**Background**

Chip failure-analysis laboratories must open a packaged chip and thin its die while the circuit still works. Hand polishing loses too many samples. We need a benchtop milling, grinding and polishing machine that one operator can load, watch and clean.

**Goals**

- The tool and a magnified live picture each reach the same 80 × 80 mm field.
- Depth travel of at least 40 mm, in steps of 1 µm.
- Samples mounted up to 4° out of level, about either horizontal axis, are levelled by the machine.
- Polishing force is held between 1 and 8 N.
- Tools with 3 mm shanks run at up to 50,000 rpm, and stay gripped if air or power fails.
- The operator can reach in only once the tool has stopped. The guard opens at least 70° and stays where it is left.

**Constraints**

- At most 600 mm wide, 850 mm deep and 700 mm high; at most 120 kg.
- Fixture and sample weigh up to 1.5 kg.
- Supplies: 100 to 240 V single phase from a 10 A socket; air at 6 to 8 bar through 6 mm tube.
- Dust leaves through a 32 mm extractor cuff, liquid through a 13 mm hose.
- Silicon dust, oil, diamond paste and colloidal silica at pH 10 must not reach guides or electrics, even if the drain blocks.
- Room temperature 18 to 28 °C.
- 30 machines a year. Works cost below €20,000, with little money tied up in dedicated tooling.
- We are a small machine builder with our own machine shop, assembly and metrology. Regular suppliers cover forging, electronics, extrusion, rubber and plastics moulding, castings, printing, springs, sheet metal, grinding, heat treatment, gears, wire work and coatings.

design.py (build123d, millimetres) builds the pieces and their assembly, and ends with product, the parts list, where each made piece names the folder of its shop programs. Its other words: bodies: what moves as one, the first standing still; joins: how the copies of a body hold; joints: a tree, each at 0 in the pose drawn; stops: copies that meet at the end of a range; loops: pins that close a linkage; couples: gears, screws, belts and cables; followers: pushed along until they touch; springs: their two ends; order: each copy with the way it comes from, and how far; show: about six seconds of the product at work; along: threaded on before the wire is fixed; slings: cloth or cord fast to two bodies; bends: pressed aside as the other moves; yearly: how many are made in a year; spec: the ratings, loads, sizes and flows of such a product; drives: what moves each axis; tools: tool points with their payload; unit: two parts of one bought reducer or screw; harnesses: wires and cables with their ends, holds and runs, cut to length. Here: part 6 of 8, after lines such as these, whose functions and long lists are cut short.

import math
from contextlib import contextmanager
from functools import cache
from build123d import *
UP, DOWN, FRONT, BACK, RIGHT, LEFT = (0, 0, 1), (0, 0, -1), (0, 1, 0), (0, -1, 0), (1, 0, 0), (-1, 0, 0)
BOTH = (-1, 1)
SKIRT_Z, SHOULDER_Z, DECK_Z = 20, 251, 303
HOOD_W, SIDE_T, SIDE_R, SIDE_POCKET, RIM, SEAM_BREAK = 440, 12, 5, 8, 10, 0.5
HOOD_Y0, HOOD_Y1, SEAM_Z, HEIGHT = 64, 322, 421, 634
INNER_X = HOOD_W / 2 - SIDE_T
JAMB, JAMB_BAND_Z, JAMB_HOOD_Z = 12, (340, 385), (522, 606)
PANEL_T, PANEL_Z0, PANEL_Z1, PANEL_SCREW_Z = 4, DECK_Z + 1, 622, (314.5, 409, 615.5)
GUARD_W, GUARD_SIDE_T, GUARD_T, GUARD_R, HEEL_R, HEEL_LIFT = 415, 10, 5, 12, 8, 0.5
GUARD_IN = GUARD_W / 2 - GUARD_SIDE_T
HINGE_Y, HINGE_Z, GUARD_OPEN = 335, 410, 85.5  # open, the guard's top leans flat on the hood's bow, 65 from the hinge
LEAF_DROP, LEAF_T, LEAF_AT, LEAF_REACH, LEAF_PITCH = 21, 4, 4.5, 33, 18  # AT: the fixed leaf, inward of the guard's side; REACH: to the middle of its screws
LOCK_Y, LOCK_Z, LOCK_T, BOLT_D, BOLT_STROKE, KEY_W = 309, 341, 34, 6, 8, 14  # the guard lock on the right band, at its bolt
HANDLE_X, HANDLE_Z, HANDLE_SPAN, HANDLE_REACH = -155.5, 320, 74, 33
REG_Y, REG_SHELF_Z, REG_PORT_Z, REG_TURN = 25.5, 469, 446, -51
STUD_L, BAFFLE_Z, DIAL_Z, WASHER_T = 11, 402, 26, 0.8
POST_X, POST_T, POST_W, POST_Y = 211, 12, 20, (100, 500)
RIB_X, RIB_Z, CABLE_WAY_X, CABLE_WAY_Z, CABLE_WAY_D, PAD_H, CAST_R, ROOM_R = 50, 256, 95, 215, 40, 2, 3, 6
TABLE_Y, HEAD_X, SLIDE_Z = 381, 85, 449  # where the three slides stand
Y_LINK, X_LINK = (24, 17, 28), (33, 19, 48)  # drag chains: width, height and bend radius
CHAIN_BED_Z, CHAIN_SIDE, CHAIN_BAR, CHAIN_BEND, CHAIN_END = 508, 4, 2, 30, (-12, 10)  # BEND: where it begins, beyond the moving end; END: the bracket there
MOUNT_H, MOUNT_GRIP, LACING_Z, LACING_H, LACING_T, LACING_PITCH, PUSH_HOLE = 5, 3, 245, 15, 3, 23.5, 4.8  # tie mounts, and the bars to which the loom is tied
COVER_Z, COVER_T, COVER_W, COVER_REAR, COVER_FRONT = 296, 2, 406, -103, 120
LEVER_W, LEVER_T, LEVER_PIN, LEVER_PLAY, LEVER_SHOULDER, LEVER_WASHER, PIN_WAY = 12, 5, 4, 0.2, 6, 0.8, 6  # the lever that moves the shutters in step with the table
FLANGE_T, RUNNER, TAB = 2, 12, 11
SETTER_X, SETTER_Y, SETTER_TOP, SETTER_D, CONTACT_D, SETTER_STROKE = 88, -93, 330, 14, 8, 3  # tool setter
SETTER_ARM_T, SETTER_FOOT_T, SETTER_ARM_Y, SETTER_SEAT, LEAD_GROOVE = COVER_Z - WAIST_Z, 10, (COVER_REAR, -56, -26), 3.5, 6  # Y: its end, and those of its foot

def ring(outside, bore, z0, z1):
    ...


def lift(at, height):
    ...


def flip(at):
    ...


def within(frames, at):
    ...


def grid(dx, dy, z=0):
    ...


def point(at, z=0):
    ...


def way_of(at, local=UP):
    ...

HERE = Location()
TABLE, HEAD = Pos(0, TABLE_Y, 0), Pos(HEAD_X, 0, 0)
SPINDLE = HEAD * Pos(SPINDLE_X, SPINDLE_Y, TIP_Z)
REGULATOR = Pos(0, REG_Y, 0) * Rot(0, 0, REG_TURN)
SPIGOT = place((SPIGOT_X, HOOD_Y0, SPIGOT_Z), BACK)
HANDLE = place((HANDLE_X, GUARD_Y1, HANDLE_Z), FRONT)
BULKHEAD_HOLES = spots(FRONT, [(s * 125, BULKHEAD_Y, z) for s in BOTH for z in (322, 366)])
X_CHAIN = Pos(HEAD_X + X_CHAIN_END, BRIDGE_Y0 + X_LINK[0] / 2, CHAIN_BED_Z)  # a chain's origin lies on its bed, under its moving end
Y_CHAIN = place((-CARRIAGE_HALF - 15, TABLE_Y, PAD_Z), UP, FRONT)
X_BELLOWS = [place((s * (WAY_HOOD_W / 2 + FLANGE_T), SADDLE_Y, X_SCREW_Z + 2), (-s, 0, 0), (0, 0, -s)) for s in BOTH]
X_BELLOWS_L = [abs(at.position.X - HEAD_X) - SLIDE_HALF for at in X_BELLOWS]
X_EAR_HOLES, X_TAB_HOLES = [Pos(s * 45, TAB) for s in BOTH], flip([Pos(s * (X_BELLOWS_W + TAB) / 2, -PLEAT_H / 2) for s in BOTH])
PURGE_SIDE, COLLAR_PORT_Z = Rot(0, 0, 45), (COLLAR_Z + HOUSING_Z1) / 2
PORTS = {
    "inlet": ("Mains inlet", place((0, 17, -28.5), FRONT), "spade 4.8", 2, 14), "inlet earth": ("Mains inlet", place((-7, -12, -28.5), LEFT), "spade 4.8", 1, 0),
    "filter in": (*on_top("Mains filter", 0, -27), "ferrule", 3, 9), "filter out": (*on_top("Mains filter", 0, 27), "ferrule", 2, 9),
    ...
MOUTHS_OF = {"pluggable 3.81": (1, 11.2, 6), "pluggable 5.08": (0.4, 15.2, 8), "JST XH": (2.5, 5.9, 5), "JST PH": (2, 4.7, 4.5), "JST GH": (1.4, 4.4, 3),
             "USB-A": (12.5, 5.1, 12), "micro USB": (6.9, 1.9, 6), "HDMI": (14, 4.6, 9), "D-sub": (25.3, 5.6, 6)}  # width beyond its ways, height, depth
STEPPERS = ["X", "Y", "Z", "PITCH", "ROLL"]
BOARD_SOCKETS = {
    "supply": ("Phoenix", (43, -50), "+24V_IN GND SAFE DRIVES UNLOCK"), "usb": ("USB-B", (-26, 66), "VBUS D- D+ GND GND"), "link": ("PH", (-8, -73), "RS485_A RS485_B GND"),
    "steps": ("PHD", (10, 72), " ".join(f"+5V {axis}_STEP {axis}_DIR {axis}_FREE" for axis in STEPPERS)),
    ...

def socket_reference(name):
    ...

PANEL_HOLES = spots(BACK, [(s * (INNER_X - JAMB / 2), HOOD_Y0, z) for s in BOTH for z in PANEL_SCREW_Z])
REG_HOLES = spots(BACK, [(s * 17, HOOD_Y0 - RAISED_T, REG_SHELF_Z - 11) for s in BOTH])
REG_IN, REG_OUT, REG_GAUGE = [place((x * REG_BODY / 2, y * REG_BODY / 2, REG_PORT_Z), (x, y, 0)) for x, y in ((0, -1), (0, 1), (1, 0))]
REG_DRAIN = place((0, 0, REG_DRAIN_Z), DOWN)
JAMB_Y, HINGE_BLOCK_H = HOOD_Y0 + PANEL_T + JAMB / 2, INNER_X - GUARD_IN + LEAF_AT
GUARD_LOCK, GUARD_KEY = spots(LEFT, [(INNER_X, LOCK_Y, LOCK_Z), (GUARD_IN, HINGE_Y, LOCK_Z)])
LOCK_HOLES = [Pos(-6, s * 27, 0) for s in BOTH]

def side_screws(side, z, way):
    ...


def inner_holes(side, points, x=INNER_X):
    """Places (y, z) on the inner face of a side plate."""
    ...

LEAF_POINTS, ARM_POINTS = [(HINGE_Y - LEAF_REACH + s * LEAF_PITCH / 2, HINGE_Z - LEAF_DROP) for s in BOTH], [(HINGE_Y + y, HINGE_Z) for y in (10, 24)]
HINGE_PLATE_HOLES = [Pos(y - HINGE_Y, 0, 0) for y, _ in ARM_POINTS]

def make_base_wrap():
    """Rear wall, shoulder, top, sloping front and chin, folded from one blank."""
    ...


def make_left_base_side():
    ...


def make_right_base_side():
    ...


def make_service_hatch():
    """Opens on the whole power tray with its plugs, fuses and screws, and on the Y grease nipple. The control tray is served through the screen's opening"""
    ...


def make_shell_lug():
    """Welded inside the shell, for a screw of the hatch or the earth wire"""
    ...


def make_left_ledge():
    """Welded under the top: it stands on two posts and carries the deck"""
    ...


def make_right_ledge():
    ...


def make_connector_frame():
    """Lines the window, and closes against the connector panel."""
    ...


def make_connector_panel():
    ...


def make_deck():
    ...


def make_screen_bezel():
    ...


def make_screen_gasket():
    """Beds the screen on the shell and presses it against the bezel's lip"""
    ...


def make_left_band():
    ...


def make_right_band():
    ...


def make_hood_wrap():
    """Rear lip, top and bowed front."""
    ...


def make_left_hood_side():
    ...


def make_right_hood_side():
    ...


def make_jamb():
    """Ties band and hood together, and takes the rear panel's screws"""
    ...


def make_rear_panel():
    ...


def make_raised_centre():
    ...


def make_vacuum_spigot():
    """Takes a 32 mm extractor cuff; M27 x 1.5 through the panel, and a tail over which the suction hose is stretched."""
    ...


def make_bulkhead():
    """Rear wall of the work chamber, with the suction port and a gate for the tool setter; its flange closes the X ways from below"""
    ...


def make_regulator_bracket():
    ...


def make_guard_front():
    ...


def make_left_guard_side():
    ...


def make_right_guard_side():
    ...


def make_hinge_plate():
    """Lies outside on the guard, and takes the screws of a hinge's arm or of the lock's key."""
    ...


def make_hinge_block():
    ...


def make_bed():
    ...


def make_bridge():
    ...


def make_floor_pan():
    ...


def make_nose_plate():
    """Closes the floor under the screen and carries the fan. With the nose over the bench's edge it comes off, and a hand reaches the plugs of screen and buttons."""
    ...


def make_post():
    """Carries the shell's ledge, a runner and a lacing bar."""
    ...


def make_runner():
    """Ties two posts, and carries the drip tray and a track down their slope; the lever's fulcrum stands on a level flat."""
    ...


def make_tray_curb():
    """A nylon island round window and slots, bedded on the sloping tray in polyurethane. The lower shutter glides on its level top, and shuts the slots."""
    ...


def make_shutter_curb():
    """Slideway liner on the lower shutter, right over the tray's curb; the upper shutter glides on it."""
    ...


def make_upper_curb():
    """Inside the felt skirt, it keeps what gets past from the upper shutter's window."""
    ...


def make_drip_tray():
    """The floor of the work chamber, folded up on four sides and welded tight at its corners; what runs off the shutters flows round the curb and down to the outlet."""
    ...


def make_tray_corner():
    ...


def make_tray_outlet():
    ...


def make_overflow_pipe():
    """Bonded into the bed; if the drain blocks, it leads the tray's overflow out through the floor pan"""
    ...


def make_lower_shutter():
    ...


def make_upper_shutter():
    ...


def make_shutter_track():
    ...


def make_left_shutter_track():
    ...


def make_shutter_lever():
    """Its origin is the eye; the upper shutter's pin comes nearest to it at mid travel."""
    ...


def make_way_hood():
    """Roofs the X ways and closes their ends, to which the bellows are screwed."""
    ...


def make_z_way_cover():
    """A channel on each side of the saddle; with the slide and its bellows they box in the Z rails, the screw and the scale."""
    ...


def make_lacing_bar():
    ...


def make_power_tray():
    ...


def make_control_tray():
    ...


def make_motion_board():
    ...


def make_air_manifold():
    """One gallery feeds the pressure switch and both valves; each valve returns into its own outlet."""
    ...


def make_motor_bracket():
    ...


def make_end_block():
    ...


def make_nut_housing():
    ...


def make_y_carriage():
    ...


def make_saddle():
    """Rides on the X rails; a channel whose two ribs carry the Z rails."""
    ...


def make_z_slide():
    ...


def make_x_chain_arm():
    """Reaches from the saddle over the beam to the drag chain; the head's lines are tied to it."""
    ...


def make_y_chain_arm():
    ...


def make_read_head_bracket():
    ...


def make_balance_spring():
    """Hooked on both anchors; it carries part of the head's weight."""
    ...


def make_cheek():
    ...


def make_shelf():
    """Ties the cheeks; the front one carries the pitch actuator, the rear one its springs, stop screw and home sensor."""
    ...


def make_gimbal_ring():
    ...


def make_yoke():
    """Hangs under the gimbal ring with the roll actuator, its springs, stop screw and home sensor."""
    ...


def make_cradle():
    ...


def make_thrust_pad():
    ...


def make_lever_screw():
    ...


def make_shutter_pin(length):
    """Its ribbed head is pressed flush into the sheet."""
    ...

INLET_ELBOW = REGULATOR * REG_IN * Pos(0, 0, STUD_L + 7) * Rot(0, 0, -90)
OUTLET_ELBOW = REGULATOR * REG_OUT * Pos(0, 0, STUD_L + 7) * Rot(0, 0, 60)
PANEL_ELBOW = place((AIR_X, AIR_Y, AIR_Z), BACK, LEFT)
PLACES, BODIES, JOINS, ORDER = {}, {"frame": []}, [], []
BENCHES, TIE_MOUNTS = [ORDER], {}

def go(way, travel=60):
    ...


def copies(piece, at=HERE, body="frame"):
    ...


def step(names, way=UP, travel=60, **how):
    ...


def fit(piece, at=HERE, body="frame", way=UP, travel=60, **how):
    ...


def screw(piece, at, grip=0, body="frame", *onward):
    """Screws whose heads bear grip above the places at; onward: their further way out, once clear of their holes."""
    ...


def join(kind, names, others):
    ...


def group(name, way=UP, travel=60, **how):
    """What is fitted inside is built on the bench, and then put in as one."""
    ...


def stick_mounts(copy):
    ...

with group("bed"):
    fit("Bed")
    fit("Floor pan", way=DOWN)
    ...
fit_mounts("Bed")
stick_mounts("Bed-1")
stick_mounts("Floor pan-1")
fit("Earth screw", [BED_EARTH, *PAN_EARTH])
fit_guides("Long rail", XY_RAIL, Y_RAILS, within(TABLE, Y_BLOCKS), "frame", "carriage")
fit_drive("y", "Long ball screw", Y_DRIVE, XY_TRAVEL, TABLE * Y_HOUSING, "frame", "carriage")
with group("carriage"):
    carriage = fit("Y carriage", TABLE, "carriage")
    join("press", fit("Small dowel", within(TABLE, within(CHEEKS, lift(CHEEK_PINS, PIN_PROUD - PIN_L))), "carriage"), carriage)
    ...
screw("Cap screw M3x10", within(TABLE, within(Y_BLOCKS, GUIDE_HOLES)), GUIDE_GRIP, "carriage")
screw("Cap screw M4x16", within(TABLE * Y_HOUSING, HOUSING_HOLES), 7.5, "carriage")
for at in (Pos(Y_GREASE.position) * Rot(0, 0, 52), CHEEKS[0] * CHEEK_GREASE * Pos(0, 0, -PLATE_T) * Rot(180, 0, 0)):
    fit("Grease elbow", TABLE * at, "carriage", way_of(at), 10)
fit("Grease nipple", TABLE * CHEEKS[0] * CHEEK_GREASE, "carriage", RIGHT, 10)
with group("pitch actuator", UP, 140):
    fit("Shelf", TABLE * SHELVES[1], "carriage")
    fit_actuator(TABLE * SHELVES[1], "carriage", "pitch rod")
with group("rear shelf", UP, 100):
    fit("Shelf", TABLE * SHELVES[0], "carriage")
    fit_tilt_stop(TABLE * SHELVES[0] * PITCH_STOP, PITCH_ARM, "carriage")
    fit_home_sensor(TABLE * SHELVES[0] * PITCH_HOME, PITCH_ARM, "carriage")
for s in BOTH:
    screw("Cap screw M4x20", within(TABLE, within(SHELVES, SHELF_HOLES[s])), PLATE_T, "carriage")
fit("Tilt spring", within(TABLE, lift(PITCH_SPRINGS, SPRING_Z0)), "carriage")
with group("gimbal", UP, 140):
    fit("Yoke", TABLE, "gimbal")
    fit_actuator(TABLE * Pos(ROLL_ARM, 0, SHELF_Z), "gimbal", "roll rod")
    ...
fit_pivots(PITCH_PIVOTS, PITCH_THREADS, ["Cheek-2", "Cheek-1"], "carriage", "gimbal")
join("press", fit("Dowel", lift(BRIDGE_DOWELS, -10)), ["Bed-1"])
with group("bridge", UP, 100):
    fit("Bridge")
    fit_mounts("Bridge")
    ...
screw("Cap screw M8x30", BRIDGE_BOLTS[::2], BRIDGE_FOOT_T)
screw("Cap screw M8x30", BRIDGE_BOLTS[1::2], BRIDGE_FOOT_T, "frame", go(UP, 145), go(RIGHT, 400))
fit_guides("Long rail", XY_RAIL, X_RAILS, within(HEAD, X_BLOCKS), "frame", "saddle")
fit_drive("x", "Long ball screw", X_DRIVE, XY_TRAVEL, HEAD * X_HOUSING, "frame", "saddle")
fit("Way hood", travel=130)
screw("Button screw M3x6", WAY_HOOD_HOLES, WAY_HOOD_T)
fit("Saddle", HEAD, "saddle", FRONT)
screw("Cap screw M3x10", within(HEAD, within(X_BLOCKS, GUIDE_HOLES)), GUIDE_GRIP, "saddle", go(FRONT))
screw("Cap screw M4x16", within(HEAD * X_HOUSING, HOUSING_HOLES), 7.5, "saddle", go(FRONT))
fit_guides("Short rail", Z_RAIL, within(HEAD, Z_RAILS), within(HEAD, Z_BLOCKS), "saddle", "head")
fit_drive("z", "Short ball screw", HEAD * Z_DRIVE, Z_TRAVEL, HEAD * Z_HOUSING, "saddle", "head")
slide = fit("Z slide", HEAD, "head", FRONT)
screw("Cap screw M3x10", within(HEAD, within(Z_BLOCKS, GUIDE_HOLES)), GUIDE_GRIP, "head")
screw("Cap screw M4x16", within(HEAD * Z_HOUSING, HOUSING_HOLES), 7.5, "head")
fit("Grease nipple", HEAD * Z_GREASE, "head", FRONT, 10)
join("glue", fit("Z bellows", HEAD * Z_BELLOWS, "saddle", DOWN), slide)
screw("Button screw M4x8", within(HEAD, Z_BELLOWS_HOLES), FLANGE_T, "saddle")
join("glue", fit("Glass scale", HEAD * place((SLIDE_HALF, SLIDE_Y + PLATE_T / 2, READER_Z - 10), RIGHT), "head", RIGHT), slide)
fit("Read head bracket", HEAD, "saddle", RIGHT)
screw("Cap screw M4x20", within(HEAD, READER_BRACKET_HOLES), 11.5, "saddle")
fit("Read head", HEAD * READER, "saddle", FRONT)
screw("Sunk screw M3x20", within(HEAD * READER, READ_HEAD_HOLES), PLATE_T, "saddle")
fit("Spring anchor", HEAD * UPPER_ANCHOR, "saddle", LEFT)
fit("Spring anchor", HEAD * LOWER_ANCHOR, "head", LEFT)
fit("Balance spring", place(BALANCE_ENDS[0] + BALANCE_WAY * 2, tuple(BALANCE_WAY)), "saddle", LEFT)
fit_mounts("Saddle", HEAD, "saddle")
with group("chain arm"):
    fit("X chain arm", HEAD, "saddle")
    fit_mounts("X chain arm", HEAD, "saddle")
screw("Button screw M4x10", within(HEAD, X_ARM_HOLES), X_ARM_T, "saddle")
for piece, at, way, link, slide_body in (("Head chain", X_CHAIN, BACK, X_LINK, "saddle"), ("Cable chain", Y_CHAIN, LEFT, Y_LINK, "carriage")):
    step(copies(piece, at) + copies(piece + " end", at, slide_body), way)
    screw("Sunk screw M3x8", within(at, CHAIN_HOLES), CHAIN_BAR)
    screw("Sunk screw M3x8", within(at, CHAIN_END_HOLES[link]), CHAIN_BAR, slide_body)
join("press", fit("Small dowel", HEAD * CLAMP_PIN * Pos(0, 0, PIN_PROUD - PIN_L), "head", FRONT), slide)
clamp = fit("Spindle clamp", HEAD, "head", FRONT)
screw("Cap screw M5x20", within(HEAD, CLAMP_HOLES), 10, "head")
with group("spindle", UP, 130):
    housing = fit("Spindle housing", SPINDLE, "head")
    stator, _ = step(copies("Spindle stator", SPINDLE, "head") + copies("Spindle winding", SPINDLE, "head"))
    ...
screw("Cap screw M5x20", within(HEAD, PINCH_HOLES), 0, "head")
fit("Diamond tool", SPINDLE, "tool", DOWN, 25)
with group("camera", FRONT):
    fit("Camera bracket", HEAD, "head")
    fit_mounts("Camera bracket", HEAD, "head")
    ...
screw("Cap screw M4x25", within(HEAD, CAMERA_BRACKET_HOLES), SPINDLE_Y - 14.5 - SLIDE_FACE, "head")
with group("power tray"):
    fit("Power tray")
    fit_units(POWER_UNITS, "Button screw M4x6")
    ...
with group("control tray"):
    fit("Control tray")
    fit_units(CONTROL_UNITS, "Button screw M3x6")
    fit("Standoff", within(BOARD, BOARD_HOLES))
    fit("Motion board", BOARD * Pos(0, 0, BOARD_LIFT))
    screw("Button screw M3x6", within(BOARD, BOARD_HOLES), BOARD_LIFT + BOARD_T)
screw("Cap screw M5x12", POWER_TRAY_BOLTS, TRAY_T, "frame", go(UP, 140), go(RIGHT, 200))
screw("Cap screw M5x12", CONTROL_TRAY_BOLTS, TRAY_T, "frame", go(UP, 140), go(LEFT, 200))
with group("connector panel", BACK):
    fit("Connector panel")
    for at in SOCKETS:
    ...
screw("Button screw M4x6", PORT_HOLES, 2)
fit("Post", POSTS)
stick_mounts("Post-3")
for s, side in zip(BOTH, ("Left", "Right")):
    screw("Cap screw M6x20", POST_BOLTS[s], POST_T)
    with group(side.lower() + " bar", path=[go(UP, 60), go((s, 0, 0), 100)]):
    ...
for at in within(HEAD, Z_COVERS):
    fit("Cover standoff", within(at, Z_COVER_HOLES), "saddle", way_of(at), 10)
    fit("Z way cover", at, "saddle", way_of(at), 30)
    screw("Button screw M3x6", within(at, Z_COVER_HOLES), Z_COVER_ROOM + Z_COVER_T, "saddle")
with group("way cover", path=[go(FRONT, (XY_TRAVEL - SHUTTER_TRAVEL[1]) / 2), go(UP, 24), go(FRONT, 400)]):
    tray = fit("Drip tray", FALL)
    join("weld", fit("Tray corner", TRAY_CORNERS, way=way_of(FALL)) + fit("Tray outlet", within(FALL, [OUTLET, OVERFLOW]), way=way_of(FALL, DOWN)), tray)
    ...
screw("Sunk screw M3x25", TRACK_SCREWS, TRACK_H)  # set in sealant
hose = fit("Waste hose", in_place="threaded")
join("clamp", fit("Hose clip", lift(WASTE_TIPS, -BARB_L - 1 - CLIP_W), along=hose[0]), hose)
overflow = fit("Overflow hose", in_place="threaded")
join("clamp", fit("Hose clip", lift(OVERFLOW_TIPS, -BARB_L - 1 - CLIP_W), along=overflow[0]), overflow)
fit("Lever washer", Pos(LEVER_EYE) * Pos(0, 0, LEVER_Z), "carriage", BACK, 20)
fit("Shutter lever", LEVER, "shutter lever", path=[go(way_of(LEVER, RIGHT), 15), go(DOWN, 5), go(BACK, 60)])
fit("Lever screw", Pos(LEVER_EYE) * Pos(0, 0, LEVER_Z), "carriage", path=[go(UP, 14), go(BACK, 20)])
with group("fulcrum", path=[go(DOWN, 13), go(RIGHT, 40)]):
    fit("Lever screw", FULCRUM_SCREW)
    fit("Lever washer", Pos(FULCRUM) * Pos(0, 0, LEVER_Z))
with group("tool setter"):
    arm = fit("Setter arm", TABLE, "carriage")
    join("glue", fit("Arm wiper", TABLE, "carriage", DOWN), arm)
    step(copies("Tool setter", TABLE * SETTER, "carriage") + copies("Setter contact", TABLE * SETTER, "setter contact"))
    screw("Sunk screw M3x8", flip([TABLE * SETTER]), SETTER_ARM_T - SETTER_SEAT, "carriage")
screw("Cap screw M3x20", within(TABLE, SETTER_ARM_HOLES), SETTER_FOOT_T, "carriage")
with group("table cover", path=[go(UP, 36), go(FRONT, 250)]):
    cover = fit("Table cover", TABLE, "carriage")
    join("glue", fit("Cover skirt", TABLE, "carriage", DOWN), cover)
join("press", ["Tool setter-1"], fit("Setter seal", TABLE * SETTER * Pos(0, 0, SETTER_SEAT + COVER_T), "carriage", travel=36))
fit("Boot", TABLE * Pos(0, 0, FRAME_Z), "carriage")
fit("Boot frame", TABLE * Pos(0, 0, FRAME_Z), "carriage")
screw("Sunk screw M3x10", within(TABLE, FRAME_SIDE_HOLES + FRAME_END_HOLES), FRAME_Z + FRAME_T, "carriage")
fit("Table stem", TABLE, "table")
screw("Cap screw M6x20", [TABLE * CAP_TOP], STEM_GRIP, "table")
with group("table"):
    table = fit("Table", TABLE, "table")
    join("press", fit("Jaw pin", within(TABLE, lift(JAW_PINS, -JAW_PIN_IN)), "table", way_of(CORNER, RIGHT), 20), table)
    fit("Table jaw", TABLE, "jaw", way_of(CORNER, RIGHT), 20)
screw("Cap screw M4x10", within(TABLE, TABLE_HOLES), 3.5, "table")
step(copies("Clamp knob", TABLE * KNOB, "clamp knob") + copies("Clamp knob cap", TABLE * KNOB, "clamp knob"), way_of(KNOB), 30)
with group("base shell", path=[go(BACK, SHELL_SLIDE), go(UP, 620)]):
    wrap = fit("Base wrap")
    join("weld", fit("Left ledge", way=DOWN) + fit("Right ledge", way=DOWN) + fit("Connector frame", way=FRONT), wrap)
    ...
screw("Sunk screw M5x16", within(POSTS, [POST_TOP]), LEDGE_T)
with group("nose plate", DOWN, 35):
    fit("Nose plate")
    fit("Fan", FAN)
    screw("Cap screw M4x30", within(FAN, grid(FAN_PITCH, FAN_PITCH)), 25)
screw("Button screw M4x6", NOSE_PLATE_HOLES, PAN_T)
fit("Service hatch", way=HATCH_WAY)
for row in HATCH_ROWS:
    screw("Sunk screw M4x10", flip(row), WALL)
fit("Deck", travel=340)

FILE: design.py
fit("Bulkhead", way=LEFT, travel=420)
screw("Button screw M4x10", BULKHEAD_HOLES, 2)
for name, at, length in zip(("Left bellows", "Right bellows"), X_BELLOWS, X_BELLOWS_L):
    fit(name, at, travel=160)
    screw("Button screw M4x6", flip(within(at, X_EAR_HOLES)))
    screw("Button screw M4x8", within(at * Pos(0, 0, length), X_TAB_HOLES), FLANGE_T, "saddle")

# Bands, guard, hood and rear panel
for s, side in zip(BOTH, ("Left", "Right")):
    inward = (-s, 0, 0)
    with group(side.lower() + " band"):
        fit(side + " band")
        fit("Jamb", Pos(s * (INNER_X - JAMB / 2), JAMB_Y, 0), way=inward)
        screw("Cap screw M4x18", inner_holes(s, [(JAMB_Y, z) for z in JAMB_BAND_Z]), JAMB)
    screw("Cap screw M4x18", side_screws(s, DECK_Z, UP), RIM, "frame", go(inward, 28), go(FRONT, 560))
stick_mounts("Right band-1")
_, bolt = step(copies("Guard lock", GUARD_LOCK) + copies("Guard lock bolt", GUARD_LOCK, "lock bolt"), LEFT, 20)
screw("Cap screw M4x40", within(GUARD_LOCK, LOCK_HOLES), LOCK_T)
with group("guard", path=[go(FRONT)], aside={bolt: go(LEFT, BOLT_STROKE)}):
    front = fit("Guard front", body="guard")
    for s, side in zip(BOTH, ("Left", "Right")):
        join("glue", fit(side + " guard side", body="guard", way=(s, 0, 0)), front)  # solvent cement
        axis = inner_holes(s, [(HINGE_Y, HINGE_Z)], GUARD_IN)
        step(copies(side + " hinge leaf", axis) + copies("Hinge arm", axis, "guard"), (-s, 0, 0))
        fit("Hinge plate", lift(axis, -GUARD_SIDE_T), "guard", (s, 0, 0))
        screw("Sunk screw M3x16", inner_holes(s, ARM_POINTS, GUARD_IN), LEAF_T, "guard")
    fit("Guard key", GUARD_KEY, "guard", LEFT)
    fit("Hinge plate", lift([GUARD_KEY], -GUARD_SIDE_T), "guard", RIGHT)
    screw("Sunk screw M3x16", within(GUARD_KEY, HINGE_PLATE_HOLES), LEAF_T, "guard")
    fit("Handle ferrule", within(HANDLE, grid(HANDLE_SPAN, 0)), "guard", FRONT)
    fit("Handle", HANDLE, "guard", FRONT)
    fit("Handle washer", flip(within(HANDLE, grid(HANDLE_SPAN, 0, -GUARD_T))), "guard", BACK, 20)
    screw("Button screw M4x16", flip(within(HANDLE, grid(HANDLE_SPAN, 0))), GUARD_T + 1, "guard")
for s in BOTH:
    fit("Hinge block", inner_holes(s, [(HINGE_Y - LEAF_REACH, HINGE_Z - LEAF_DROP)]))
    screw("Cap screw M4x25", inner_holes(s, LEAF_POINTS, GUARD_IN), LEAF_AT + LEAF_T)
with group("hood", UP, 220):
    hood = fit("Hood wrap")
    join("weld", fit("Left hood side", way=LEFT) + fit("Right hood side", way=RIGHT), hood)
for s in BOTH:
    for hole in side_screws(s, SEAM_Z, DOWN):
        screw("Cap screw M4x20", [hole], RIM, "frame", [-s * 22, 0, 0], go(FRONT, 200 - hole.position.Y), go(UP, 170), go(BACK, 200))
    screw("Cap screw M4x18", inner_holes(s, [(JAMB_Y, z) for z in JAMB_HOOD_Z]), JAMB)
with group("rear panel", BACK, 90):
    panel = fit("Rear panel")
    join("weld", fit("Raised centre", way=BACK), panel)
    spigot = fit("Vacuum spigot", SPIGOT, way=BACK)
    fit("Spigot nut", lift(flip([SPIGOT]), PANEL_T), way=FRONT)
    join("press", fit("Suction hose", SPIGOT, way=FRONT), spigot)
screw("Sunk screw M5x12", PANEL_HOLES)

# Air supply
fit("Regulator bracket", way=BACK)
fit("Washer M4", lift(REG_HOLES, 2), way=BACK, travel=10)
screw("Cap screw M4x8", REG_HOLES, 2 + WASHER_T)
with group("regulator", path=[go(DOWN, 44), go(BACK)]):
    body, knob, _, element, baffle = step([name for piece in ("Regulator body", "Regulator knob", "Regulator bowl", "Filter element", "Filter baffle") for name in copies(piece, REGULATOR)])
    gauge = REGULATOR * REG_GAUGE
    stem, case, glass, dial, needle = step([name for piece in ("Gauge stem", "Gauge case", "Gauge glass", "Gauge dial", "Gauge needle") for name in copies(piece, gauge)], way_of(gauge), 20)
    join("press", [knob, baffle, stem, glass, dial, needle], [body, element, case, case, glass, dial])
    for port, elbow in ((REG_IN, INLET_ELBOW), (REG_OUT, OUTLET_ELBOW)):
        stud, bend = step(copies("Elbow stud", REGULATOR * port) + copies("Regulator elbow", elbow), way_of(elbow), 20)
        join("press", [bend], [stud])
fit("Regulator nut", REGULATOR * Pos(0, 0, REG_SHELF_Z))
drain = step(copies("Drain fitting", REGULATOR * REG_DRAIN) + copies("Drain collar", REGULATOR * REG_DRAIN), DOWN, 10)
join("press", fit("Drain tube", in_place="threaded") + drain[1:], drain[:1])
elbow = fit("Plug-in elbow", PANEL_ELBOW, way=BACK, travel=20)
join("press", union, elbow)
join("press", elbow + ["Regulator elbow-2"], fit("Feed tube", in_place="threaded"))


# ---------------------------------------------------------------- wires, cables and air lines
HARNESSES, THREADED = [], ("x limits", "z limits", "spindle phases")  # these leads get their housings once they are through their holes
ON_SHELL = ("screen supply", "screen usb", "screen hdmi", "stop", "reset")  # connected from below once the shell is screwed down, before the nose plate goes on
GUARD_PAIR, CELL_PAIR, SETTER_PAIR = ("frame", (172, 92, 318), 6), ("carriage", (0, TABLE_Y, 190), 4), ("carriage", (76, TABLE_Y - 20, 220), 2)  # body, place, ways


def harness(name, after, holds=None, ends=None):
    """Begins a harness; runs, wires and cables that follow belong to it."""
    HARNESSES.append({"name": name, "after": after, "ends": ends or {}, "holds": holds or {}, "runs": [], "wires": [], "cables": []})


def tied(d, *names):
    """Ties on these mounts, round a bundle of that diameter."""
    return {name: {"tie": TIE_MOUNTS[name][0], "at": point(TIE_MOUNTS[name][1], MOUNT_H + d / 2), "along": way_of(TIE_MOUNTS[name][1], RIGHT)} for name in names}


def laced(d, *places):
    """Ties round the right lacing bar and a cable of that diameter on its top edge."""
    return {f"bar {y}": {"tie": "Lacing bar-2", "at": [POST_X - LACING_T / 2, y, LACING_Z + (LACING_H + d) / 2], "along": FRONT} for y in places}


def earth_ring(number, out):
    at = PLACES["Earth screw"][number - 1]
    return {"on": f"Earth screw-{number}", "by": "ring M4", "at": point(at), "out": out, "row": way_of(at)}


def inline(pair, out, mate, **more):
    return {"by": f"JST SM {pair[2]}", "body": pair[0], "at": pair[1], "out": out, "row": FRONT, "mates": mate, **more}

def end_at(name):
    """A socket of the board, or a unit's port; a number after its name counts the copies."""
    plug = {"keyed": "labels", "fitted_in_place": name in THREADED}
    if name in BOARD_SOCKETS:
        return {"board": "Motion board-1", "ref": socket_reference(name), **plug}
    port, _, number = name.rpartition(" ") if name[-1].isdigit() else (name, "", "1")
    piece, at, kind, ways, pitch = PORTS[port]
    at = PLACES[piece][int(number) - 1] * at
    kind = {"by": f"{kind} {ways}" if ways else kind, **plug} if kind in MOUTHS_OF else {"by": kind, **({"pitch": pitch} if pitch else {})}
    return {"on": f"{piece}-{number}", "at": point(at), "out": way_of(at), "row": way_of(at, RIGHT), **kind, **({"after": "Sunk screw M5x16-1"} if name in ON_SHELL else {})}


def run(*via, on=HERE, **how):
    """Ends and holds in turn, with the free length and the points between them, or nothing between two holds in line; on: the frame of the points."""
    laid, way = HARNESSES[-1], []
    laid["ends"].update({name: end_at(name) for name in via if isinstance(name, str) and name not in laid["holds"] | laid["ends"]})
    for before, item in zip((None, *via), via):
        if isinstance(before, str) and isinstance(item, str):
            way.append(round(math.dist(laid["holds"][before]["at"], laid["holds"][item]["at"]) + 0.2, 1))
        way.append(point(on * Pos(*item)) if isinstance(item, tuple) else item)
    laid["runs"].append({"via": way, **how})


def chain_run(chain, link, foot, head):
    legs = [CHAIN_BEND - (chain.inverse() * TIE_MOUNTS[name][1]).position.X for name in (foot, head)]
    run(foot, round(sum(legs) + math.pi * link[2]), head, chain=True)


def conductors(start, finish, colours, nets):
    """Both ends, and net, pins and colour of conductors that follow each other from the pins named; the board's sockets name their own nets."""
    (a, i), (b, k) = ((name, int(pin or 1)) for name, _, pin in (start.partition("."), finish.partition(".")))
    nets = nets.split() or BOARD_SOCKETS[a][2].split()[i - 1:]
    return a, b, [(net, str(i + n), str(k + n), colour) for n, (net, colour) in enumerate(zip(nets, colours.split(", " if "," in colours else " ")))]


def wires(kind, start, finish, amps, nets=""):
    a, b, each = conductors(start, finish, kind[1], nets)
    HARNESSES[-1]["wires"] += [[net, f"{a}.{i}", f"{b}.{k}", f"{kind[0]} {colour}", amps] for net, i, k, colour in each]


def cable(kind, start, finish, amps, nets="", **more):
    a, b, each = conductors(start, finish, kind[1], nets)
    loads = amps if isinstance(amps, list) else [amps] * len(each)
    HARNESSES[-1]["cables"].append({"kind": kind[0], "from": a, "to": b, "cores": [[*core, load] for core, load in zip(each, loads)], **more})


def line(kind, start, finish, **more):
    """A ready-made cable, or a hose."""
    HARNESSES[-1]["cables"].append({"kind": kind[0], "d": kind[1], "from": start, "to": finish, **more})


MAINS, EARTH, VOLTS_24 = ("1 mm2", "brown blue"), ("1.5 mm2", "green-yellow"), ("0.75 mm2", "red black")
FEED_48, SPINDLE_48, DRIVER_48 = [(f"{mm2} mm2", "orange black") for mm2 in (2.5, 1.5, 0.5)]  # for the supply's 15.7 A, and behind the fuses of 8 and 3.15 A
SAFETY, SAFETY_CABLE, SUPPLY_CABLE = ("AWG22", "violet white"), ("2x0.34 cable", "brown white"), ("2x0.5 cable", "red black")
SMALL_LOAD, STEP_CABLE = ("AWG24", "red black"), ("4x0.14 cable", "brown yellow green white")
MOTOR_CABLE, ACTUATOR_CABLE = [(f"4x{mm2} robot cable", "black green red blue") for mm2 in (0.25, 0.14)]
ENCODER_CABLE, SCALE_CABLE = ("4x0.08 screened robot cable", "brown white green yellow"), ("6x0.08 screened robot cable", "brown white green yellow grey pink")
LIMIT_CABLE, SETTER_CABLE = ("3x0.08 robot cable", "brown blue black"), ("2x0.08 robot cable", "brown black")
LIGHT_CABLE, LINK_CABLE = ("2x0.14 robot cable", "brown blue"), ("3x0.14 screened cable", "green yellow white")
SPINDLE_CABLE, USB, VIDEO_CABLE, HDMI, HOSE_4, HOSE_6 = ("5x0.5 screened robot cable", "brown, black, grey, white 0.34 mm2, blue 0.34 mm2"), ("USB cable", 4), ("video cable", 5), ("HDMI cable", 4.5), ("PU hose 4x2.5", 4), ("PU hose 6x4", 6)

# Mains, 100 to 240 V, 5.5 A: from the fused inlet through the filter to the 24 V supply, and through breaker and contactor to the 48 V supply
harness("Inlet earth", "@connector panel", ends={"panel": earth_ring(4, LEFT)})
run("inlet earth", 96, (28, 36, 85), (24, 30, 110), (14, 16, 124), "panel")
wires(EARTH, "inlet earth", "panel", 0, "PE")

harness("Shell earth", "Sunk screw M5x16-1", ends={"pan": earth_ring(3, LEFT), "shell": earth_ring(6, LEFT)})
run("pan", 130, (195, 32, 40), (195, 16, 75), "shell")
wires(EARTH, "pan", "shell", 0, "PE")

harness("Mains", "Runner-2", tied(7, "mains rear", "mains side") | {"rail": {"at": (144, 148, 166), "along": FRONT}, "supplies": {"at": (140, 204, 180), "along": FRONT}},
        {"bed": earth_ring(1, FRONT), "pan": earth_ring(2, LEFT), "panel": earth_ring(5, RIGHT)})
run("inlet", 114, (70, 42, 138), (105, 60, 145), "mains rear", 62, (156, 72, 145), "mains side", 67, "rail", 61, "supplies", cover="ties")
run("panel", 114, (80, 22, 135), (95, 55, 146), "mains rear")
run("pan", 150, (128, 32, 40), (126, 41, 100), (120, 55, 138), "mains rear")
run("bed", 75, (166, 90, 110), (156, 92, 138), "mains side")
run("mains side", 95, (166, 130, 166), (188, 136, 172), "earth")
run("rail", 55, (132, 176, 166), "filter in")
run("breaker in", 80, (158, 160, 180), "supplies")
run("contactor out", 75, (168, 178, 180), (148, 184, 184), "supplies")
run("supplies", 57, (131, 231, 168), "filter out")
run("supplies", 75, (132, 246, 172), "drive mains")
run("supplies", 140, (142, 245, 164), (146, 266, 146), (157, 280, 135), (165, 300, 127), "control mains", cover="ties")
for start, finish, amps, nets in (("inlet", "filter in", 5.5, "L N"), ("filter out", "breaker in", 5.5, "L1 N1"), ("breaker in", "control mains", 1.5, "L1 N1"), ("contactor out", "drive mains", 4.4, "L3 N3")):
    wires(MAINS, start, finish, amps, nets)
for k, end in enumerate(("panel", "bed", "pan", "filter in.3", "drive mains.3", "control mains.3")):
    wires(EARTH, f"earth.{k + 1}", end, 0, "PE")

for name, kind, amps, nets, via in (("Breaker link", MAINS, 4.4, "L2 N2", ("breaker out", 60, (228, 167, 176), "contactor in")),
                                    ("Drive feed", FEED_48, 8.4, "+48V 0V", ("drive volts", 120, (136, 258, 192), (156, 268, 198), (171, 270, 165), "feed 1")),
                                    ("Control feed", VOLTS_24, 2.7, "+24V_IN GND", ("control volts", 70, (171, 290, 168), "feed 2"))):
    harness(name, "Terminal-2")
    run(*via, cover="twisted")
    wires(kind, via[0], via[-1], amps, nets)

# The main loom runs along both lacing bars and behind the bridge, and through both drag chains
harness("Main loom", "Runner-2", {
    **tied(19.5, "left 1", "left 2"), **tied(17, "left 3", "left 4", "left 5", "left 6"), **tied(14, "left 7", "left 8"), **tied(14, "right 1", "right 2", "right 3"), **tied(7.5, "right 5", "right 6"), **tied(4, "right 8", "right corner"),
    **tied(3, "bed 1", "bed 2", "beam", "saddle foot", "sensors"), **tied(6, "bed 3", "saddle middle"), **tied(9, "bed corner"), **tied(6.5, "bed edge"), **tied(11, "bed front"), **tied(10.5, "y chain lead", "y chain foot", "y chain head", "carriage"),
    **tied(15.5, "crossing 1", "crossing 2", "crossing 3", "crossing 4"), **tied(7.5, "neck 1", "neck 2", "saddle top", "saddle side"), **tied(3.5, "camera"),
    **tied(13, "signal turn", "signal riser 1", "signal riser 2"), **tied(12, "signal chain foot", "signal chain head", "signal loop"),
    "post": {"tie": "Post-3", "at": (7 - POST_X, POST_Y[1], 165), "along": UP}, "valves": {"at": (8, 112, CABLE_WAY_Z), "along": FRONT},
    "right post": {"tie": "Post-4", "at": (POST_X - 2.2, POST_Y[1], 165), "along": UP}, "drop": {"at": (-137, 155, 150), "along": UP}},
    {"guard": inline(GUARD_PAIR, DOWN, "Guard.plug"), "table": inline(CELL_PAIR, DOWN, "Load cell.plug"), "setter": inline(SETTER_PAIR, DOWN, "Tool setter.plug")})
run("post", 115, (-203, 492, 228), "left 8", "left 7", "left 6", "left 5", "left 4", "left 3", "left 2", "left 1",
    135, (-192, 84, 218), (-172, 61, 186), "crossing 1", "crossing 2", "crossing 3", "crossing 4",
    140, (176, 61, 186), (198, 86, 222), "right 1", "right 2", "right 3", "right 5", "right 6", cover="ties")
run("terminal 1", 135, (198, 264, 225), "right 3", cover="ties")
run("terminal 2", 146, (198, 274, 225), "right 3", cover="ties")
run("relay supply", 140, (227, 200, 205), (200, 160, 230), "right 1")
run("relay output", 130, (235, 196, 202), (201, 158, 227), "right 1")
run("relay loops", 135, (169, 206, 218), (189, 162, 236), "right 1")
run("timer supply", 120, (231, 232, 220), (203, 204, 230), "right 2")
run("timer contact", 120, (166, 232, 222), (186, 204, 240), "right 2")
for fuse, y in (("driver fuse", 252), ("spindle fuse", 260)):
    run("terminal 1", 85, (214, y + 4, 176), f"{fuse} in")
run("driver fuse out", 135, (184, 256, 222), "right 3")
run("spindle fuse out", 140, (188, 268, 215), "right 5")
run("right 6", "right 8", 110, (202, 490, 226), "right post", 115, (200, 502, 130), (184, 516, 100), "right corner", 105, (205, 590, 84), "reset")
run("contactor coil", 110, (198, 170, 226), "right 1")
run("contactor mirror", 110, (204, 168, 222), "right 1")
run("spindle supply", 63, (203, 386, 230), "right 6")
run("spindle control", 96, (203, 414, 232), "right 6")
for k, (signals, coils) in enumerate((((75, 5), (88, 5)), ((93, 5), (88, 7)), ((75, 6), (88, 6)), ((95, 6), (106, 6)), ((80, 7), (92, 7)))):
    run(f"driver signals {k + 1}", signals[0], f"left {signals[1]}")
    run(f"driver coils {k + 1}", coils[0], f"left {coils[1]}")
run("left 4", 128, "driver supply 1")
for k in range(1, 5):
    run(f"driver supply {k}", 56, f"driver supply {k + 1}")
run("computer supply", 85, (-208, 462, 229), (-197, 440, 234), "left 7")
run("camera usb", 125, (-226, 352, 251), (-210, 318, 257), "left 4")
for name, length, tie in (("supply", 148, 1), ("link", 133, 1), ("light", 148, 2), ("air", 150, 2), ("scale", 145, 2), ("x encoder", 150, 2), ("z encoder", 142, 3),
                          ("x limits", 138, 3), ("z limits", 148, 3), ("cooling", 148, 4), ("y encoder", 138, 5), ("y limits", 140, 5), ("steps", 130, 5)):
    run(name, length, f"left {tie}")
run("screen supply", 150, (-94, 572, 150), (-80, 578, 108), "bed edge", 39.8, "bed front")
run("stop", 130, (-220, 626, 112), (-203, 585, 102), "bed corner", 105, (-200, 515, 104), (-205, 502, 135), "post")
run("guard", 150, (172, 92, 262), (176, 80, 222), (166, 62, 190), "crossing 4")
run("limit 2", 95, (-36, 208, 90), "bed 1", "bed 2", "bed 3", 138, (-58, 500, 92), "bed front", 148, (-175, 526, 98), (-203, 505, 130), "post")
run("limit 1", 95, (-36, 400, 90), "bed 3")
for name, length in (("motor 1", 97), ("encoder 1", 101)):
    run(name, length, "bed front")
run("fan", 140, (-78, 602, 58), (-72, 586, 90), "bed edge")
run("crossing 4", 130, (168, 66, 195), (160, 84, 240), "neck 1", "neck 2")
run("neck 2", 115, (160, 104, 400), (170, 128, 424), "motor 2")
run("neck 2", 125, (168, 104, 402), (182, 128, 428), "encoder 2")
run("valves", 110, (0, 76, 205), (-25, 60, 184), "crossing 2", cover="sleeve")
for name, length in (("valve 1", 50), ("valve 2", 60), ("pressure switch", 60)):
    run(name, length, "valves")
# To the table
run("cell", 148, (-228, 225, 190), (-208, 250, 222), "left 3")
run("stage", 95, (-168, 168, 182), (-144, 158, 180), "drop")
run("left 3", 149, (-186, 180, 234), (-148, 158, 190), "drop", 93, (-132, 159, 118), (-121, 178, 97), "y chain lead", "y chain foot", cover="ties")
chain_run(Y_CHAIN, Y_LINK, "y chain foot", "y chain head")
run("y chain head", 150, (-108, -62, 150), (-76, -78, 151), (-50, -70, 152), "carriage", on=TABLE, cover="ties")
run("carriage", 80, (-12, -12, 157), (-2, 8, 172), "actuator 1", on=TABLE)
run("carriage", 85, (-8, -32, 155), (16, -42, 166), (28, -30, 174), "actuator 2", on=TABLE)
run("carriage", 64, (-7, -14, 157), "table", on=TABLE)
run("carriage", 105, (-8, -36, 152), (10, -50, 156), (23, -47, 180), "home 1", on=TABLE)
run("carriage", 95, (-17, -20, 156), (-24, -4, 168), (-30, 0, 190), "home 2", on=TABLE)
run("carriage", 57, (-5, -25, 151), "sensors", 95, (44, -22, 160), (56, -21, 170), (72, -20, 180), "setter", on=TABLE)
# To the head
run("left 1", 112, (-193, 85, 238), (-168, 62, 231), "signal turn", 105, (-120, 66, 264), (-113, 81, 300), "signal riser 1", "signal riser 2",
    138, (-111, 81, 472), (-98, 80, 505), (-74, 80, 518), "signal chain foot", cover="ties")
run("limit 3", 90, (39, 112, 474), (28, 99, 462), "beam", 140, (-38, 85, 457), (-55, 66, 460), (-100, 72, 455), "signal riser 2")
run("limit 4", 92, (-133, 112, 474), (-122, 92, 462), "signal riser 2")
chain_run(X_CHAIN, X_LINK, "signal chain foot", "signal chain head")
run("signal chain head", 56, "signal loop", 142, (-77, 135, 606), (-66, 166, 592), (-45, 172, 584), "saddle top", on=HEAD)
run("signal loop", 140, (-76, 140, 608), (-60, 186, 598), "motor 3", on=HEAD)
run("signal loop", 140, (-74, 140, 614), (-54, 188, 612), "encoder 3", on=HEAD)
run("signal loop", 260, (-92, 150, 611), (-85, 222, 592), (-46, 258, 548), "camera socket", on=HEAD)
run("signal loop", 280, (-100, 150, 606), (-100, 228, 574), (-74, 246, 510), "camera", 80, (-76, 248, 420), "ring light", on=HEAD)
run("saddle top", 118, (40, 170, 586), (68, 182, 576), "saddle side", 78, "read head", on=HEAD)
run("saddle side", 42, "saddle middle", 110, (76, 180, 486), (62, 177.5, 475), (20, 177.5, 475), "limit 5", on=HEAD)
run("saddle middle", 76, (80, 182, 470), "saddle foot", 110, (76, 180, 414), (62, 177.5, 403), (20, 177.5, 403), "limit 6", on=HEAD)

# Each 48 V branch has its fuse; where two wires share a clamp, they share a twin ferrule
for name, kind, pin, load, amps in (("spindle", SPINDLE_48, 3, "spindle supply", 6.9), ("driver", DRIVER_48, 5, "driver supply 1", 1.5)):
    wires((FEED_48[0], "orange"), f"terminal 1.{pin}", f"{name} fuse in", amps, "+48V")
    wires((kind[0], "orange"), f"{name} fuse out", load, amps, f"+48V_{name.upper()}")
    wires((kind[0], "black"), f"terminal 1.{pin + 1}", f"{load}.2", amps, "0V")
for k in range(1, 5):
    wires(DRIVER_48, f"driver supply {k}", f"driver supply {k + 1}", 0.3 * (5 - k), "+48V_DRIVER 0V")
for k in range(5):
    cable(STEP_CABLE, f"steps.{4 * k + 1}", f"driver signals {k + 1}", 0.03)
wires(VOLTS_24, "terminal 2", "relay supply", 0.4, "+24V_IN GND")
for start, finish, amps in (("terminal 2.3", "supply", 0.9), ("terminal 2.5", "computer supply", 1.6), ("computer supply", "screen supply", 0.5)):
    cable(SUPPLY_CABLE, start, finish, amps, "+24V_IN GND")
# Stop button and guard lock lie in series in both channels of the safety relay, which drops the contactor, and closes again only on the reset button and the mirror contact.
# The board drops the contactor to ask for the guard. Whoever has dropped it, its second mirror contact closes only if the poles have really opened, and feeds the guard timer.
# The lock's solenoid and the collet's valve get their 24 V through that timer, which outlasts the spindle's run-down.
for start, finish, nets in (("relay loops", "stop", "S11 S21"), ("stop.3", "guard", "STOP1 STOP2"), ("guard.3", "relay loops.3", "S12 S22")):
    cable(SAFETY_CABLE, start, finish, 0.2, nets)
for start, finish, net in (("relay supply", "relay output", "+24V_IN"), ("relay output", "contactor mirror", "+24V_IN"), ("contactor mirror.2", "timer supply", "DROPPED"), ("timer supply.2", "relay supply.2", "GND")):
    wires((VOLTS_24[0], "black" if net == "GND" else "red"), start, finish, 0.2, net)
for start, finish, nets in (("relay output.2", "contactor coil", "COIL"), ("contactor coil.2", "supply.4", "DRIVES"), ("relay output.3", "supply.3", "SAFE"),
                            ("relay supply.3", "contactor coil.3", "S33"), ("contactor coil.4", "reset", "MIRROR"), ("reset.2", "relay supply.4", "S34"),
                            ("timer contact.2", "guard.5", "STILL"), ("guard.6", "supply.5", "UNLOCK")):
    wires(SAFETY, start, finish, 0.2, nets)
for start, finish, amps, net in (("air.3", "timer contact", 0.3, "+24V"), ("timer contact.3", "valve 2", 0.1, "STILL"), ("valve 2.2", "air.4", 0.1, "COLLET")):
    wires(("AWG24", "violet"), start, finish, amps, net)
for k, (axis, motor) in enumerate(zip(STEPPERS, ("motor 2", "motor 1", "motor 3", "actuator 1", "actuator 2"))):
    cable(MOTOR_CABLE if k < 3 else ACTUATOR_CABLE, f"driver coils {k + 1}", motor, 1.7 if k < 3 else 1, " ".join(f"{axis}_COIL_{end}" for end in ("A1", "A2", "B1", "B2")))
for k, axis in enumerate("yxz"):
    cable(ENCODER_CABLE, f"{axis} encoder", f"encoder {k + 1}", 0.03)
    for n in (0, 1):
        cable(LIMIT_CABLE, f"{axis} limits.{3 * n + 1}", f"limit {2 * k + n + 1}", 0.02)
for n in (0, 1):
    cable(LIMIT_CABLE, f"stage.{3 * n + 1}", f"home {n + 1}", 0.02)
cable(SETTER_CABLE, "stage.7", "setter", 0.005)
cable(SCALE_CABLE, "scale", "read head", 0.1)
cable(ENCODER_CABLE, "cell", "table", 0.015)
cable(LIGHT_CABLE, "light", "ring light", 0.13)
cable(LINK_CABLE, "link", "spindle control", 0.03)
line(("USB chain cable", 4), "camera usb", "camera socket", amps=0.5)
for start, finish in (("air", "valve 1"), ("air.5", "pressure switch"), ("cooling", "fan")):
    wires(SMALL_LOAD, start, finish, 0.1)

# The spindle parts from the machine at its socket; two cores serve the winding's thermistor
SPINDLE_NETS, SPINDLE_AMPS = "U V W PTC1 PTC2", [5.6] * 3 + [0.001] * 2
harness("Spindle leads", "Spindle socket-1")
run("socket pins", 50, (38.5, 0, COLLAR_PORT_Z + 5), (34, 0, COLLAR_PORT_Z), (14, 0, COLLAR_PORT_Z), "stator", on=SPINDLE, dressed=True, cover="sleeve")
wires(("AWG20 PTFE", "brown black grey"), "socket pins", "stator", SPINDLE_AMPS[0], "U V W")
wires(("AWG26 PTFE", "white blue"), "socket pins.4", "stator.4", SPINDLE_AMPS[-1], "PTC1 PTC2")

# The spindle's screened cable, its purge air and the collet's air keep a lane of their own
harness("Spindle", "Runner-2", {**laced(6.4, 270, 160), **tied(6.4, "spindle crossing 1", "spindle crossing 2", "spindle crossing 3"), **tied(6.8, "air riser"),
                                **tied(10.3, "spindle riser 1", "spindle riser 2", "spindle chain foot", "spindle chain head", "spindle loop"), "tubes": {"at": (-62, 126, 228), "along": RIGHT}})
run("spindle phases", 125, (224, 342, 244), (213, 305, 256), "bar 270", "bar 160", 150, (204, 112, 256), (184, 72, 247), "spindle crossing 3", "spindle crossing 2", "spindle crossing 1",
    125, (-86, 67, 256), (-96, 82, 297), "spindle riser 1")
run("fitting 1", 75, "tubes")
run("fitting 2", 55, "tubes")
run("tubes", 100, (-88, 114, 221), (-95, 94, 222), "air riser", "spindle riser 1", "spindle riser 2", 132, (-96, 85, 475), (-85, 88, 506), (-62, 92, 517), "spindle chain foot", cover="ties")
chain_run(X_CHAIN, X_LINK, "spindle chain foot", "spindle chain head")
run("spindle chain head", 80, (-43, 102, 613), (-54, 125, 613), "spindle loop", on=HEAD, cover="ties")
run("spindle loop", 255, (0, 166, 606), (46, 176, 600), (70, 214, 586), (69, 254, 552), "spindle socket", on=HEAD)
run("spindle loop", 240, (0, 168, 604), (40, 176, 592), (54, 216, 572), (34, 254, 544), "fitting 3", on=HEAD)
run("spindle loop", 310, (0, 166, 610), (44, 176, 604), (60, 226, 590), (57, 278, 546), (55.5, 286.5, 490), "purge", on=HEAD)
cable(SPINDLE_CABLE, "spindle phases", "spindle socket", SPINDLE_AMPS, SPINDLE_NETS, d=6.4)
line(HOSE_4, "fitting 1", "purge")
line(HOSE_4, "fitting 2", "fitting 3")

harness("Air supply", "Runner-2")
run("elbow 1", 260, (108, 38, 170), (99, 68, 210), (94, 102, 219), (74, 124, 228), (40, 120, 234), "manifold inlet")
line(HOSE_6, "elbow 1", "manifold inlet")

harness("Y grease line", "Grease elbow-2")
run("grease 1", 70, (35, 40, 160), "grease 2", on=TABLE)
line(("PA hose 4x2", 4), "grease 1", "grease 2")

# The computer's cables
harness("Board USB", "Runner-2")
run("board usb", 137, (-232, 328, 247), (-226, 307, 225), "usb")
line(USB, "board usb", "usb", amps=0.1)

harness("Screen", "Runner-2", tied(8, "screen"))
for kind, start, length, tail, finish in ((USB, "touch usb", 75, 145, "screen usb"), (HDMI, "computer hdmi", 60, 150, "screen hdmi")):
    run(start, length, "screen", tail, (-222, 548, 244), finish)
    line(kind, start, finish, amps=0.1)

harness("Rear sockets", "Runner-2", tied(9, "outer 1", "outer 2", "bed rear 1", "bed rear 2") | tied(5, "floor"))
run("outer 2", "outer 1", 290, (-232, 100, 232), (-238, 55, 175), (-222, 38, 90), "bed rear 2", "bed rear 1", cover="ties")
for kind, start, length, finish, tail in ((USB, "lower usb", 108, "data socket 1", [100]), (USB, "upper usb", 117, "data socket 2", [105]),
                                          (VIDEO_CABLE, "computer video", 145, "video socket", [125, (-35, 38, 46), "floor", 115, (80, 43, 38)])):
    run(start, length, (-230, 335, 260), "outer 2")
    run("bed rear 1", *tail, finish)
    line(kind, start, finish, amps=0.5)

for k, name in enumerate("abcd"):  # the four bridges lie in parallel
    harness(f"Cell lead {k + 1}", "Cell junction-1")
    run(f"load cell {k + 1}", 17, f"junction {name}")
    wires(("AWG30 PTFE", ENCODER_CABLE[1]), f"load cell {k + 1}", f"junction {name}", 0.004, BOARD_SOCKETS["cell"][2])

harness("Load cell", "@gimbal", ends={"plug": inline(CELL_PAIR, UP, "Main loom.table", fitted_in_place=True)})
run("junction", 67, "plug")
cable(ENCODER_CABLE, "junction", "plug", 0.015, BOARD_SOCKETS["cell"][2])

harness("Tool setter", "@tool setter", tied(3, "cheek"), {"plug": inline(SETTER_PAIR, UP, "Main loom.setter")})
run("tool setter", 92, (SETTER_X, SETTER_ARM_Y[1] + 6, COVER_Z - SETTER_SEAT / 2), (86, -36, 293.5), (79, -23, 289), (74, -20, 277), "cheek", on=TABLE)
run("cheek", 31, "plug")
cable(SETTER_CABLE, "tool setter", "plug", 0.005, "+24V SETTER")

harness("Guard", "Guard lock-1", tied(4.6, "band 1", "band 2"), {"plug": inline(GUARD_PAIR, UP, "Main loom.guard")})
run("plug", 105, (190, 96, 356), (210, 126, 348), "band 1", "band 2", 58, "guard lock")
cable(("6x0.14 cable", "brown black blue white grey pink"), "plug", "guard lock", 0.2, "STOP1 STOP2 S12 S22 STILL UNLOCK")


def placed(name, piece):
    return [at * piece for at in PLACES[name]]


if __name__ == "__main__":
    assembly = Compound(children=[
        *placed("Bed", make_bed()),  # Bed
        *placed("Bridge", make_bridge()),  # Bridge
        *placed("Floor pan", make_floor_pan()),  # Floor pan
        *placed("Nose plate", make_nose_plate()),  # Nose plate
        *placed("Post", make_post()),  # Post
        *placed("Runner", make_runner()),  # Runner
        *placed("Drip tray", make_drip_tray()),  # Drip tray
        *placed("Tray corner", make_tray_corner()),  # Tray corner
        *placed("Tray outlet", make_tray_outlet()),  # Tray outlet
        *placed("Overflow pipe", make_overflow_pipe()),  # Overflow pipe
        *placed("Tray curb", make_tray_curb()),  # Tray curb
        *placed("Lower shutter", make_lower_shutter()),  # Lower shutter
        *placed("Upper shutter", make_upper_shutter()),  # Upper shutter
        *placed("Shutter curb", make_shutter_curb()),  # Shutter curb
        *placed("Upper curb", make_upper_curb()),  # Upper curb
        *placed("Shutter track", make_shutter_track()),  # Shutter track
        *placed("Left shutter track", make_left_shutter_track()),  # Left shutter track
        *placed("Shutter lever", make_shutter_lever()),  # Shutter lever
        *placed("Lower shutter pin", make_shutter_pin(22)),  # Lower shutter pin
        *placed("Upper shutter pin", make_shutter_pin(25)),  # Upper shutter pin
        *placed("Lever screw", make_lever_screw()),  # Lever screw
        *placed("Lever washer", ring(9, 4.3, 0, LEVER_WASHER)),  # Lever washer
        *placed("Way hood", make_way_hood()),  # Way hood
        *placed("Z way cover", make_z_way_cover()),  # Z way cover
        *placed("Lacing bar", make_lacing_bar()),  # Lacing bar

        *placed("Base wrap", make_base_wrap()),  # Base wrap
        *placed("Left base side", make_left_base_side()),  # Left base side
        *placed("Right base side", make_right_base_side()),  # Right base side
        *placed("Service hatch", make_service_hatch()),  # Service hatch
        *placed("Shell lug", make_shell_lug()),  # Shell lug
        *placed("Left ledge", make_left_ledge()),  # Left ledge
        *placed("Right ledge", make_right_ledge()),  # Right ledge
        *placed("Connector frame", make_connector_frame()),  # Connector frame
        *placed("Connector panel", make_connector_panel()),  # Connector panel
        *placed("Deck", make_deck()),  # Deck
        *placed("Screen bezel", make_screen_bezel()),  # Screen bezel
        *placed("Screen gasket", make_screen_gasket()),  # Screen gasket
        *placed("Left band", make_left_band()),  # Left band
        *placed("Right band", make_right_band()),  # Right band
        *placed("Hood wrap", make_hood_wrap()),  # Hood wrap
        *placed("Left hood side", make_left_hood_side()),  # Left hood side
        *placed("Right hood side", make_right_hood_side()),  # Right hood side
        *placed("Jamb", make_jamb()),  # Jamb
        *placed("Rear panel", make_rear_panel()),  # Rear panel
        *placed("Raised centre", make_raised_centre()),  # Raised centre
        *placed("Vacuum spigot", make_vacuum_spigot()),  # Vacuum spigot
        *placed("Bulkhead", make_bulkhead()),  # Bulkhead
        *placed("Regulator bracket", make_regulator_bracket()),  # Regulator bracket
        *placed("Guard front", make_guard_front()),  # Guard front
        *placed("Left guard side", make_left_guard_side()),  # Left guard side
        *placed("Right guard side", make_right_guard_side()),  # Right guard side
        *placed("Hinge plate", make_hinge_plate()),  # Hinge plate
        *placed("Hinge block", make_hinge_block()),  # Hinge block
        *placed("Power tray", make_power_tray()),  # Power tray
        *placed("Control tray", make_control_tray()),  # Control tray
        *placed("Motion board", make_motion_board()),  # Motion board
        *placed("Air manifold", make_air_manifold()),  # Air manifold
        *placed("Motor bracket", make_motor_bracket()),  # Motor bracket
        *placed("End block", make_end_block()),  # End block
        *placed("Nut housing", make_nut_housing()),  # Nut housing
        *placed("Y carriage", make_y_carriage()),  # Y carriage
        *placed("Saddle", make_saddle()),  # Saddle
        *placed("Z slide", make_z_slide()),  # Z slide
        *placed("X chain arm", make_x_chain_arm()),  # X chain arm
        *placed("Y chain arm", make_y_chain_arm()),  # Y chain arm
        *placed("Read head bracket", make_read_head_bracket()),  # Read head bracket
        *placed("Balance spring", make_balance_spring()),  # Balance spring
        *placed("Cheek", make_cheek()),  # Cheek
        *placed("Shelf", make_shelf()),  # Shelf
        *placed("Gimbal ring", make_gimbal_ring()),  # Gimbal ring
        *placed("Yoke", make_yoke()),  # Yoke
        *placed("Cradle", make_cradle()),  # Cradle
        *placed("Thrust pad", make_thrust_pad()),  # Thrust pad
